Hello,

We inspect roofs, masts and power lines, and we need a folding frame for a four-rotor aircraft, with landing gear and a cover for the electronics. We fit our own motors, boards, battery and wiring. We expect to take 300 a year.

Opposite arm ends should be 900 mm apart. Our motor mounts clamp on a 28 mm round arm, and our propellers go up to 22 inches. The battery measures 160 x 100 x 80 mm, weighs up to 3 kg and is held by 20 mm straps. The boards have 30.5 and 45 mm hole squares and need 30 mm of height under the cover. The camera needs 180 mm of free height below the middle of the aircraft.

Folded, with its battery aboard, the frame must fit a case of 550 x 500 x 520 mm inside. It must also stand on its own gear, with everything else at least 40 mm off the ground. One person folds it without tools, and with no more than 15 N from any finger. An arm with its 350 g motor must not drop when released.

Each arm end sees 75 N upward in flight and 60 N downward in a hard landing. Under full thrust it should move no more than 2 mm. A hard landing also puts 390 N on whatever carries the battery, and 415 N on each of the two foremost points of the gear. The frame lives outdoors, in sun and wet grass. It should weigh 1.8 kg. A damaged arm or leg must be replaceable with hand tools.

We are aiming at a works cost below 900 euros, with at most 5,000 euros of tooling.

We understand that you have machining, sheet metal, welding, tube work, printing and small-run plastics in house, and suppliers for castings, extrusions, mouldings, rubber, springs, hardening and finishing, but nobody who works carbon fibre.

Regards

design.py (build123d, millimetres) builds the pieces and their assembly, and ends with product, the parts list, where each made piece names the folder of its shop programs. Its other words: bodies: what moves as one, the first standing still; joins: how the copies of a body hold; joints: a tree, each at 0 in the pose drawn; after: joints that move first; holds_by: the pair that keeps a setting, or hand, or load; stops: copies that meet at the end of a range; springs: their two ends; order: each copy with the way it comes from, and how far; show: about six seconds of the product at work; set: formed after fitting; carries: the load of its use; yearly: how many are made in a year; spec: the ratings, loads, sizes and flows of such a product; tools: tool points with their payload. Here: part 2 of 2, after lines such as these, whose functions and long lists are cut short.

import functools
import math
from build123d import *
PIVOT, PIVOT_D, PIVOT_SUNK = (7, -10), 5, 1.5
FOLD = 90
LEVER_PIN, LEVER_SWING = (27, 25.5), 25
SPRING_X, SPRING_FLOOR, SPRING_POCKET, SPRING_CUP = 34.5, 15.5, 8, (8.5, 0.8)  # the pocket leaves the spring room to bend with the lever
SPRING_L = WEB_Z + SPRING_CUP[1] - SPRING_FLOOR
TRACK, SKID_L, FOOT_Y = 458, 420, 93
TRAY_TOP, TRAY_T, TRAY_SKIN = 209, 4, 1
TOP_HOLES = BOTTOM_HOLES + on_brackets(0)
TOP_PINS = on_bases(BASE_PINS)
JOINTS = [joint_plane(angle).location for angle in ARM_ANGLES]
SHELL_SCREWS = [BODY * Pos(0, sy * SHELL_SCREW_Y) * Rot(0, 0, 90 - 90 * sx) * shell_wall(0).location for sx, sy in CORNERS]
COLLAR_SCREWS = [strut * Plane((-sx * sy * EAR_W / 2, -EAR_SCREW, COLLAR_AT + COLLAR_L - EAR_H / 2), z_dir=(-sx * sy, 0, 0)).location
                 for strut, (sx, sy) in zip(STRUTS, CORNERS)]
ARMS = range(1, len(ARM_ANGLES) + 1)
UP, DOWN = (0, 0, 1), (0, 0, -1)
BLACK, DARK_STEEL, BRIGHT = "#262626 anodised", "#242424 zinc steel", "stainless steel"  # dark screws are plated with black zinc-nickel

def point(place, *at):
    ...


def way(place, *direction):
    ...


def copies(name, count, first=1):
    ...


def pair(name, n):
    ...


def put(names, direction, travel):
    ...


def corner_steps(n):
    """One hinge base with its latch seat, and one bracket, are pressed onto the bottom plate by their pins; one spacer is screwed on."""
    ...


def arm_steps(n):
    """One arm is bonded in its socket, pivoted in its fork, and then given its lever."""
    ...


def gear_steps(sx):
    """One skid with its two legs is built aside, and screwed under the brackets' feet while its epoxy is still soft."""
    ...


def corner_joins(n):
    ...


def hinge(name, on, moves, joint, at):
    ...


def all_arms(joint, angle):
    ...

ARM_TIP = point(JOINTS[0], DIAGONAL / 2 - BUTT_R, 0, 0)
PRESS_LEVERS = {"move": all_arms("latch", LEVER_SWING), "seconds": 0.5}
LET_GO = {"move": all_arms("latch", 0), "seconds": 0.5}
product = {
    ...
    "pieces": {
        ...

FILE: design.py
        "Bottom screw": {"bought": "ISO7380 M3x8", "finish": DARK_STEEL},
        "Top screw": {"bought": "ISO7380 M3x8", "finish": DARK_STEEL},
        "Tray screw": {"bought": "ISO7380 M3x10", "finish": DARK_STEEL},
        "Shell screw": {"bought": "ISO7380 M2.5x6", "finish": BRIGHT},  # with a nylon patch, fitted dry and only snug
        "Seat screw": {"bought": "ISO4762 M3x8", "finish": DARK_STEEL},
        "Collar screw": {"bought": "ISO4762 M3x10", "finish": DARK_STEEL},
        "Pivot screw": {"bought": "ISO10642 M3x8", "finish": BRIGHT},
        "Leg screw": {"bought": "ISO4762 M4x16", "finish": DARK_STEEL},
        "Skid screw": {"bought": "ISO4762 M4x16", "finish": DARK_STEEL},
    },
    "bodies": {
        "frame": ["Bottom plate-1"],
        **{f"arm {n}": [f"{name}-{n}" for name in ("Arm socket", "Arm tube", "Arm dowel", "Lever spring")] + pair("Friction ring", n) for n in ARMS},
        **{f"lever {n}": [f"{name}-{n}" for name in ("Lever", "Lever pin", "Catch pin")] for n in ARMS},
    },
    "joins": [join for n in ARMS for join in corner_joins(n)],
    "joints": [entry for n, joint in zip(ARMS, JOINTS) for entry in (
        {**hinge(f"fold {n}", "frame", f"arm {n}", joint, PIVOT), "range": [0, FOLD],
         "after": {f"latch {n}": LEVER_SWING}, "holds_by": [f"Catch pin-{n}", f"Latch seat-{n}"]},
        {**hinge(f"latch {n}", f"arm {n}", f"lever {n}", joint, LEVER_PIN), "range": [0, LEVER_SWING]},
    )],
    # With its arm folded a lever closes five degrees further, onto the socket's lug
    "stops": [entry for n in ARMS for entry in (
        {"joint": f"fold {n}", "at": 0, "between": [f"Arm socket-{n}", f"Hinge base-{n}"]},
        {"joint": f"fold {n}", "at": FOLD, "between": [f"Arm socket-{n}", f"Hinge base-{n}"]},
        {"joint": f"latch {n}", "at": 0, "between": [f"Catch pin-{n}", f"Latch seat-{n}"]},
        {"joint": f"latch {n}", "at": LEVER_SWING, "between": [f"Lever-{n}", f"Arm socket-{n}"]},
    )],
    "springs": [{"copy": f"Lever spring-{n}", "from": [f"arm {n}", point(joint, SPRING_X, 0, SPRING_FLOOR)],
                 "to": [f"lever {n}", point(joint, SPRING_X, 0, SPRING_FLOOR + SPRING_L)]} for n, joint in zip(ARMS, JOINTS)],
    # The frame is sold bare: it has no supply, motor, board or cable, only their ways and seats.
    "order": [
        {"put": ["Bottom plate-1"]},
        put("Grommet-1", UP, 10),
        *[step for n in ARMS for step in corner_steps(n)],
        put("Top plate-1", UP, 20),
        put("Grommet-2", UP, 10),
        put(copies("Top pin", len(TOP_PINS)), UP, 15),
        put(copies("Top screw", len(TOP_HOLES)), UP, 15),
        *gear_steps(1), *gear_steps(-1),
        put("Tray-1", DOWN, 30),
        put(copies("Tray screw", 4), DOWN, 15),
        *[put(f"Collar screw-{n}", way(place, *UP), 15) for n, place in zip(ARMS, COLLAR_SCREWS)],
        *[step for n in ARMS for step in arm_steps(n)],
        put("Shell-1", UP, 70),
        *[put(f"Shell screw-{n}", way(place, *UP), 15) for n, place in zip(ARMS, SHELL_SCREWS)],
    ],
    "show": [
        PRESS_LEVERS,
        {"move": all_arms("fold", FOLD), "seconds": 2},
        LET_GO,
        PRESS_LEVERS,
        {"move": all_arms("fold", 0), "seconds": 2},
        LET_GO,
    ],
    "tools": [{"on": "Tray-1", "at": [0, 0, TRAY_TOP], "payload_kg": 3}],
    "carries": [{"on": ["Tray-1"], "newtons": 30}],
    "spec": {"grams": 1800, "loads": [
        {"on": "Arm tube-1", "newtons": 75, "way": list(UP), "at": ARM_TIP},  # rotor thrust
        {"on": "Arm tube-1", "newtons": 60, "way": list(DOWN), "at": ARM_TIP},  # landing shock, 20 N m on the latch
        {"on": "Tray-1", "newtons": 390, "way": list(DOWN)},  # landing shock on the battery
        {"on": "Skid-1", "newtons": 415, "way": list(UP), "at": [TRACK / 2, SKID_L / 2, 0]},  # a landing on two skid tips
    ]},
}
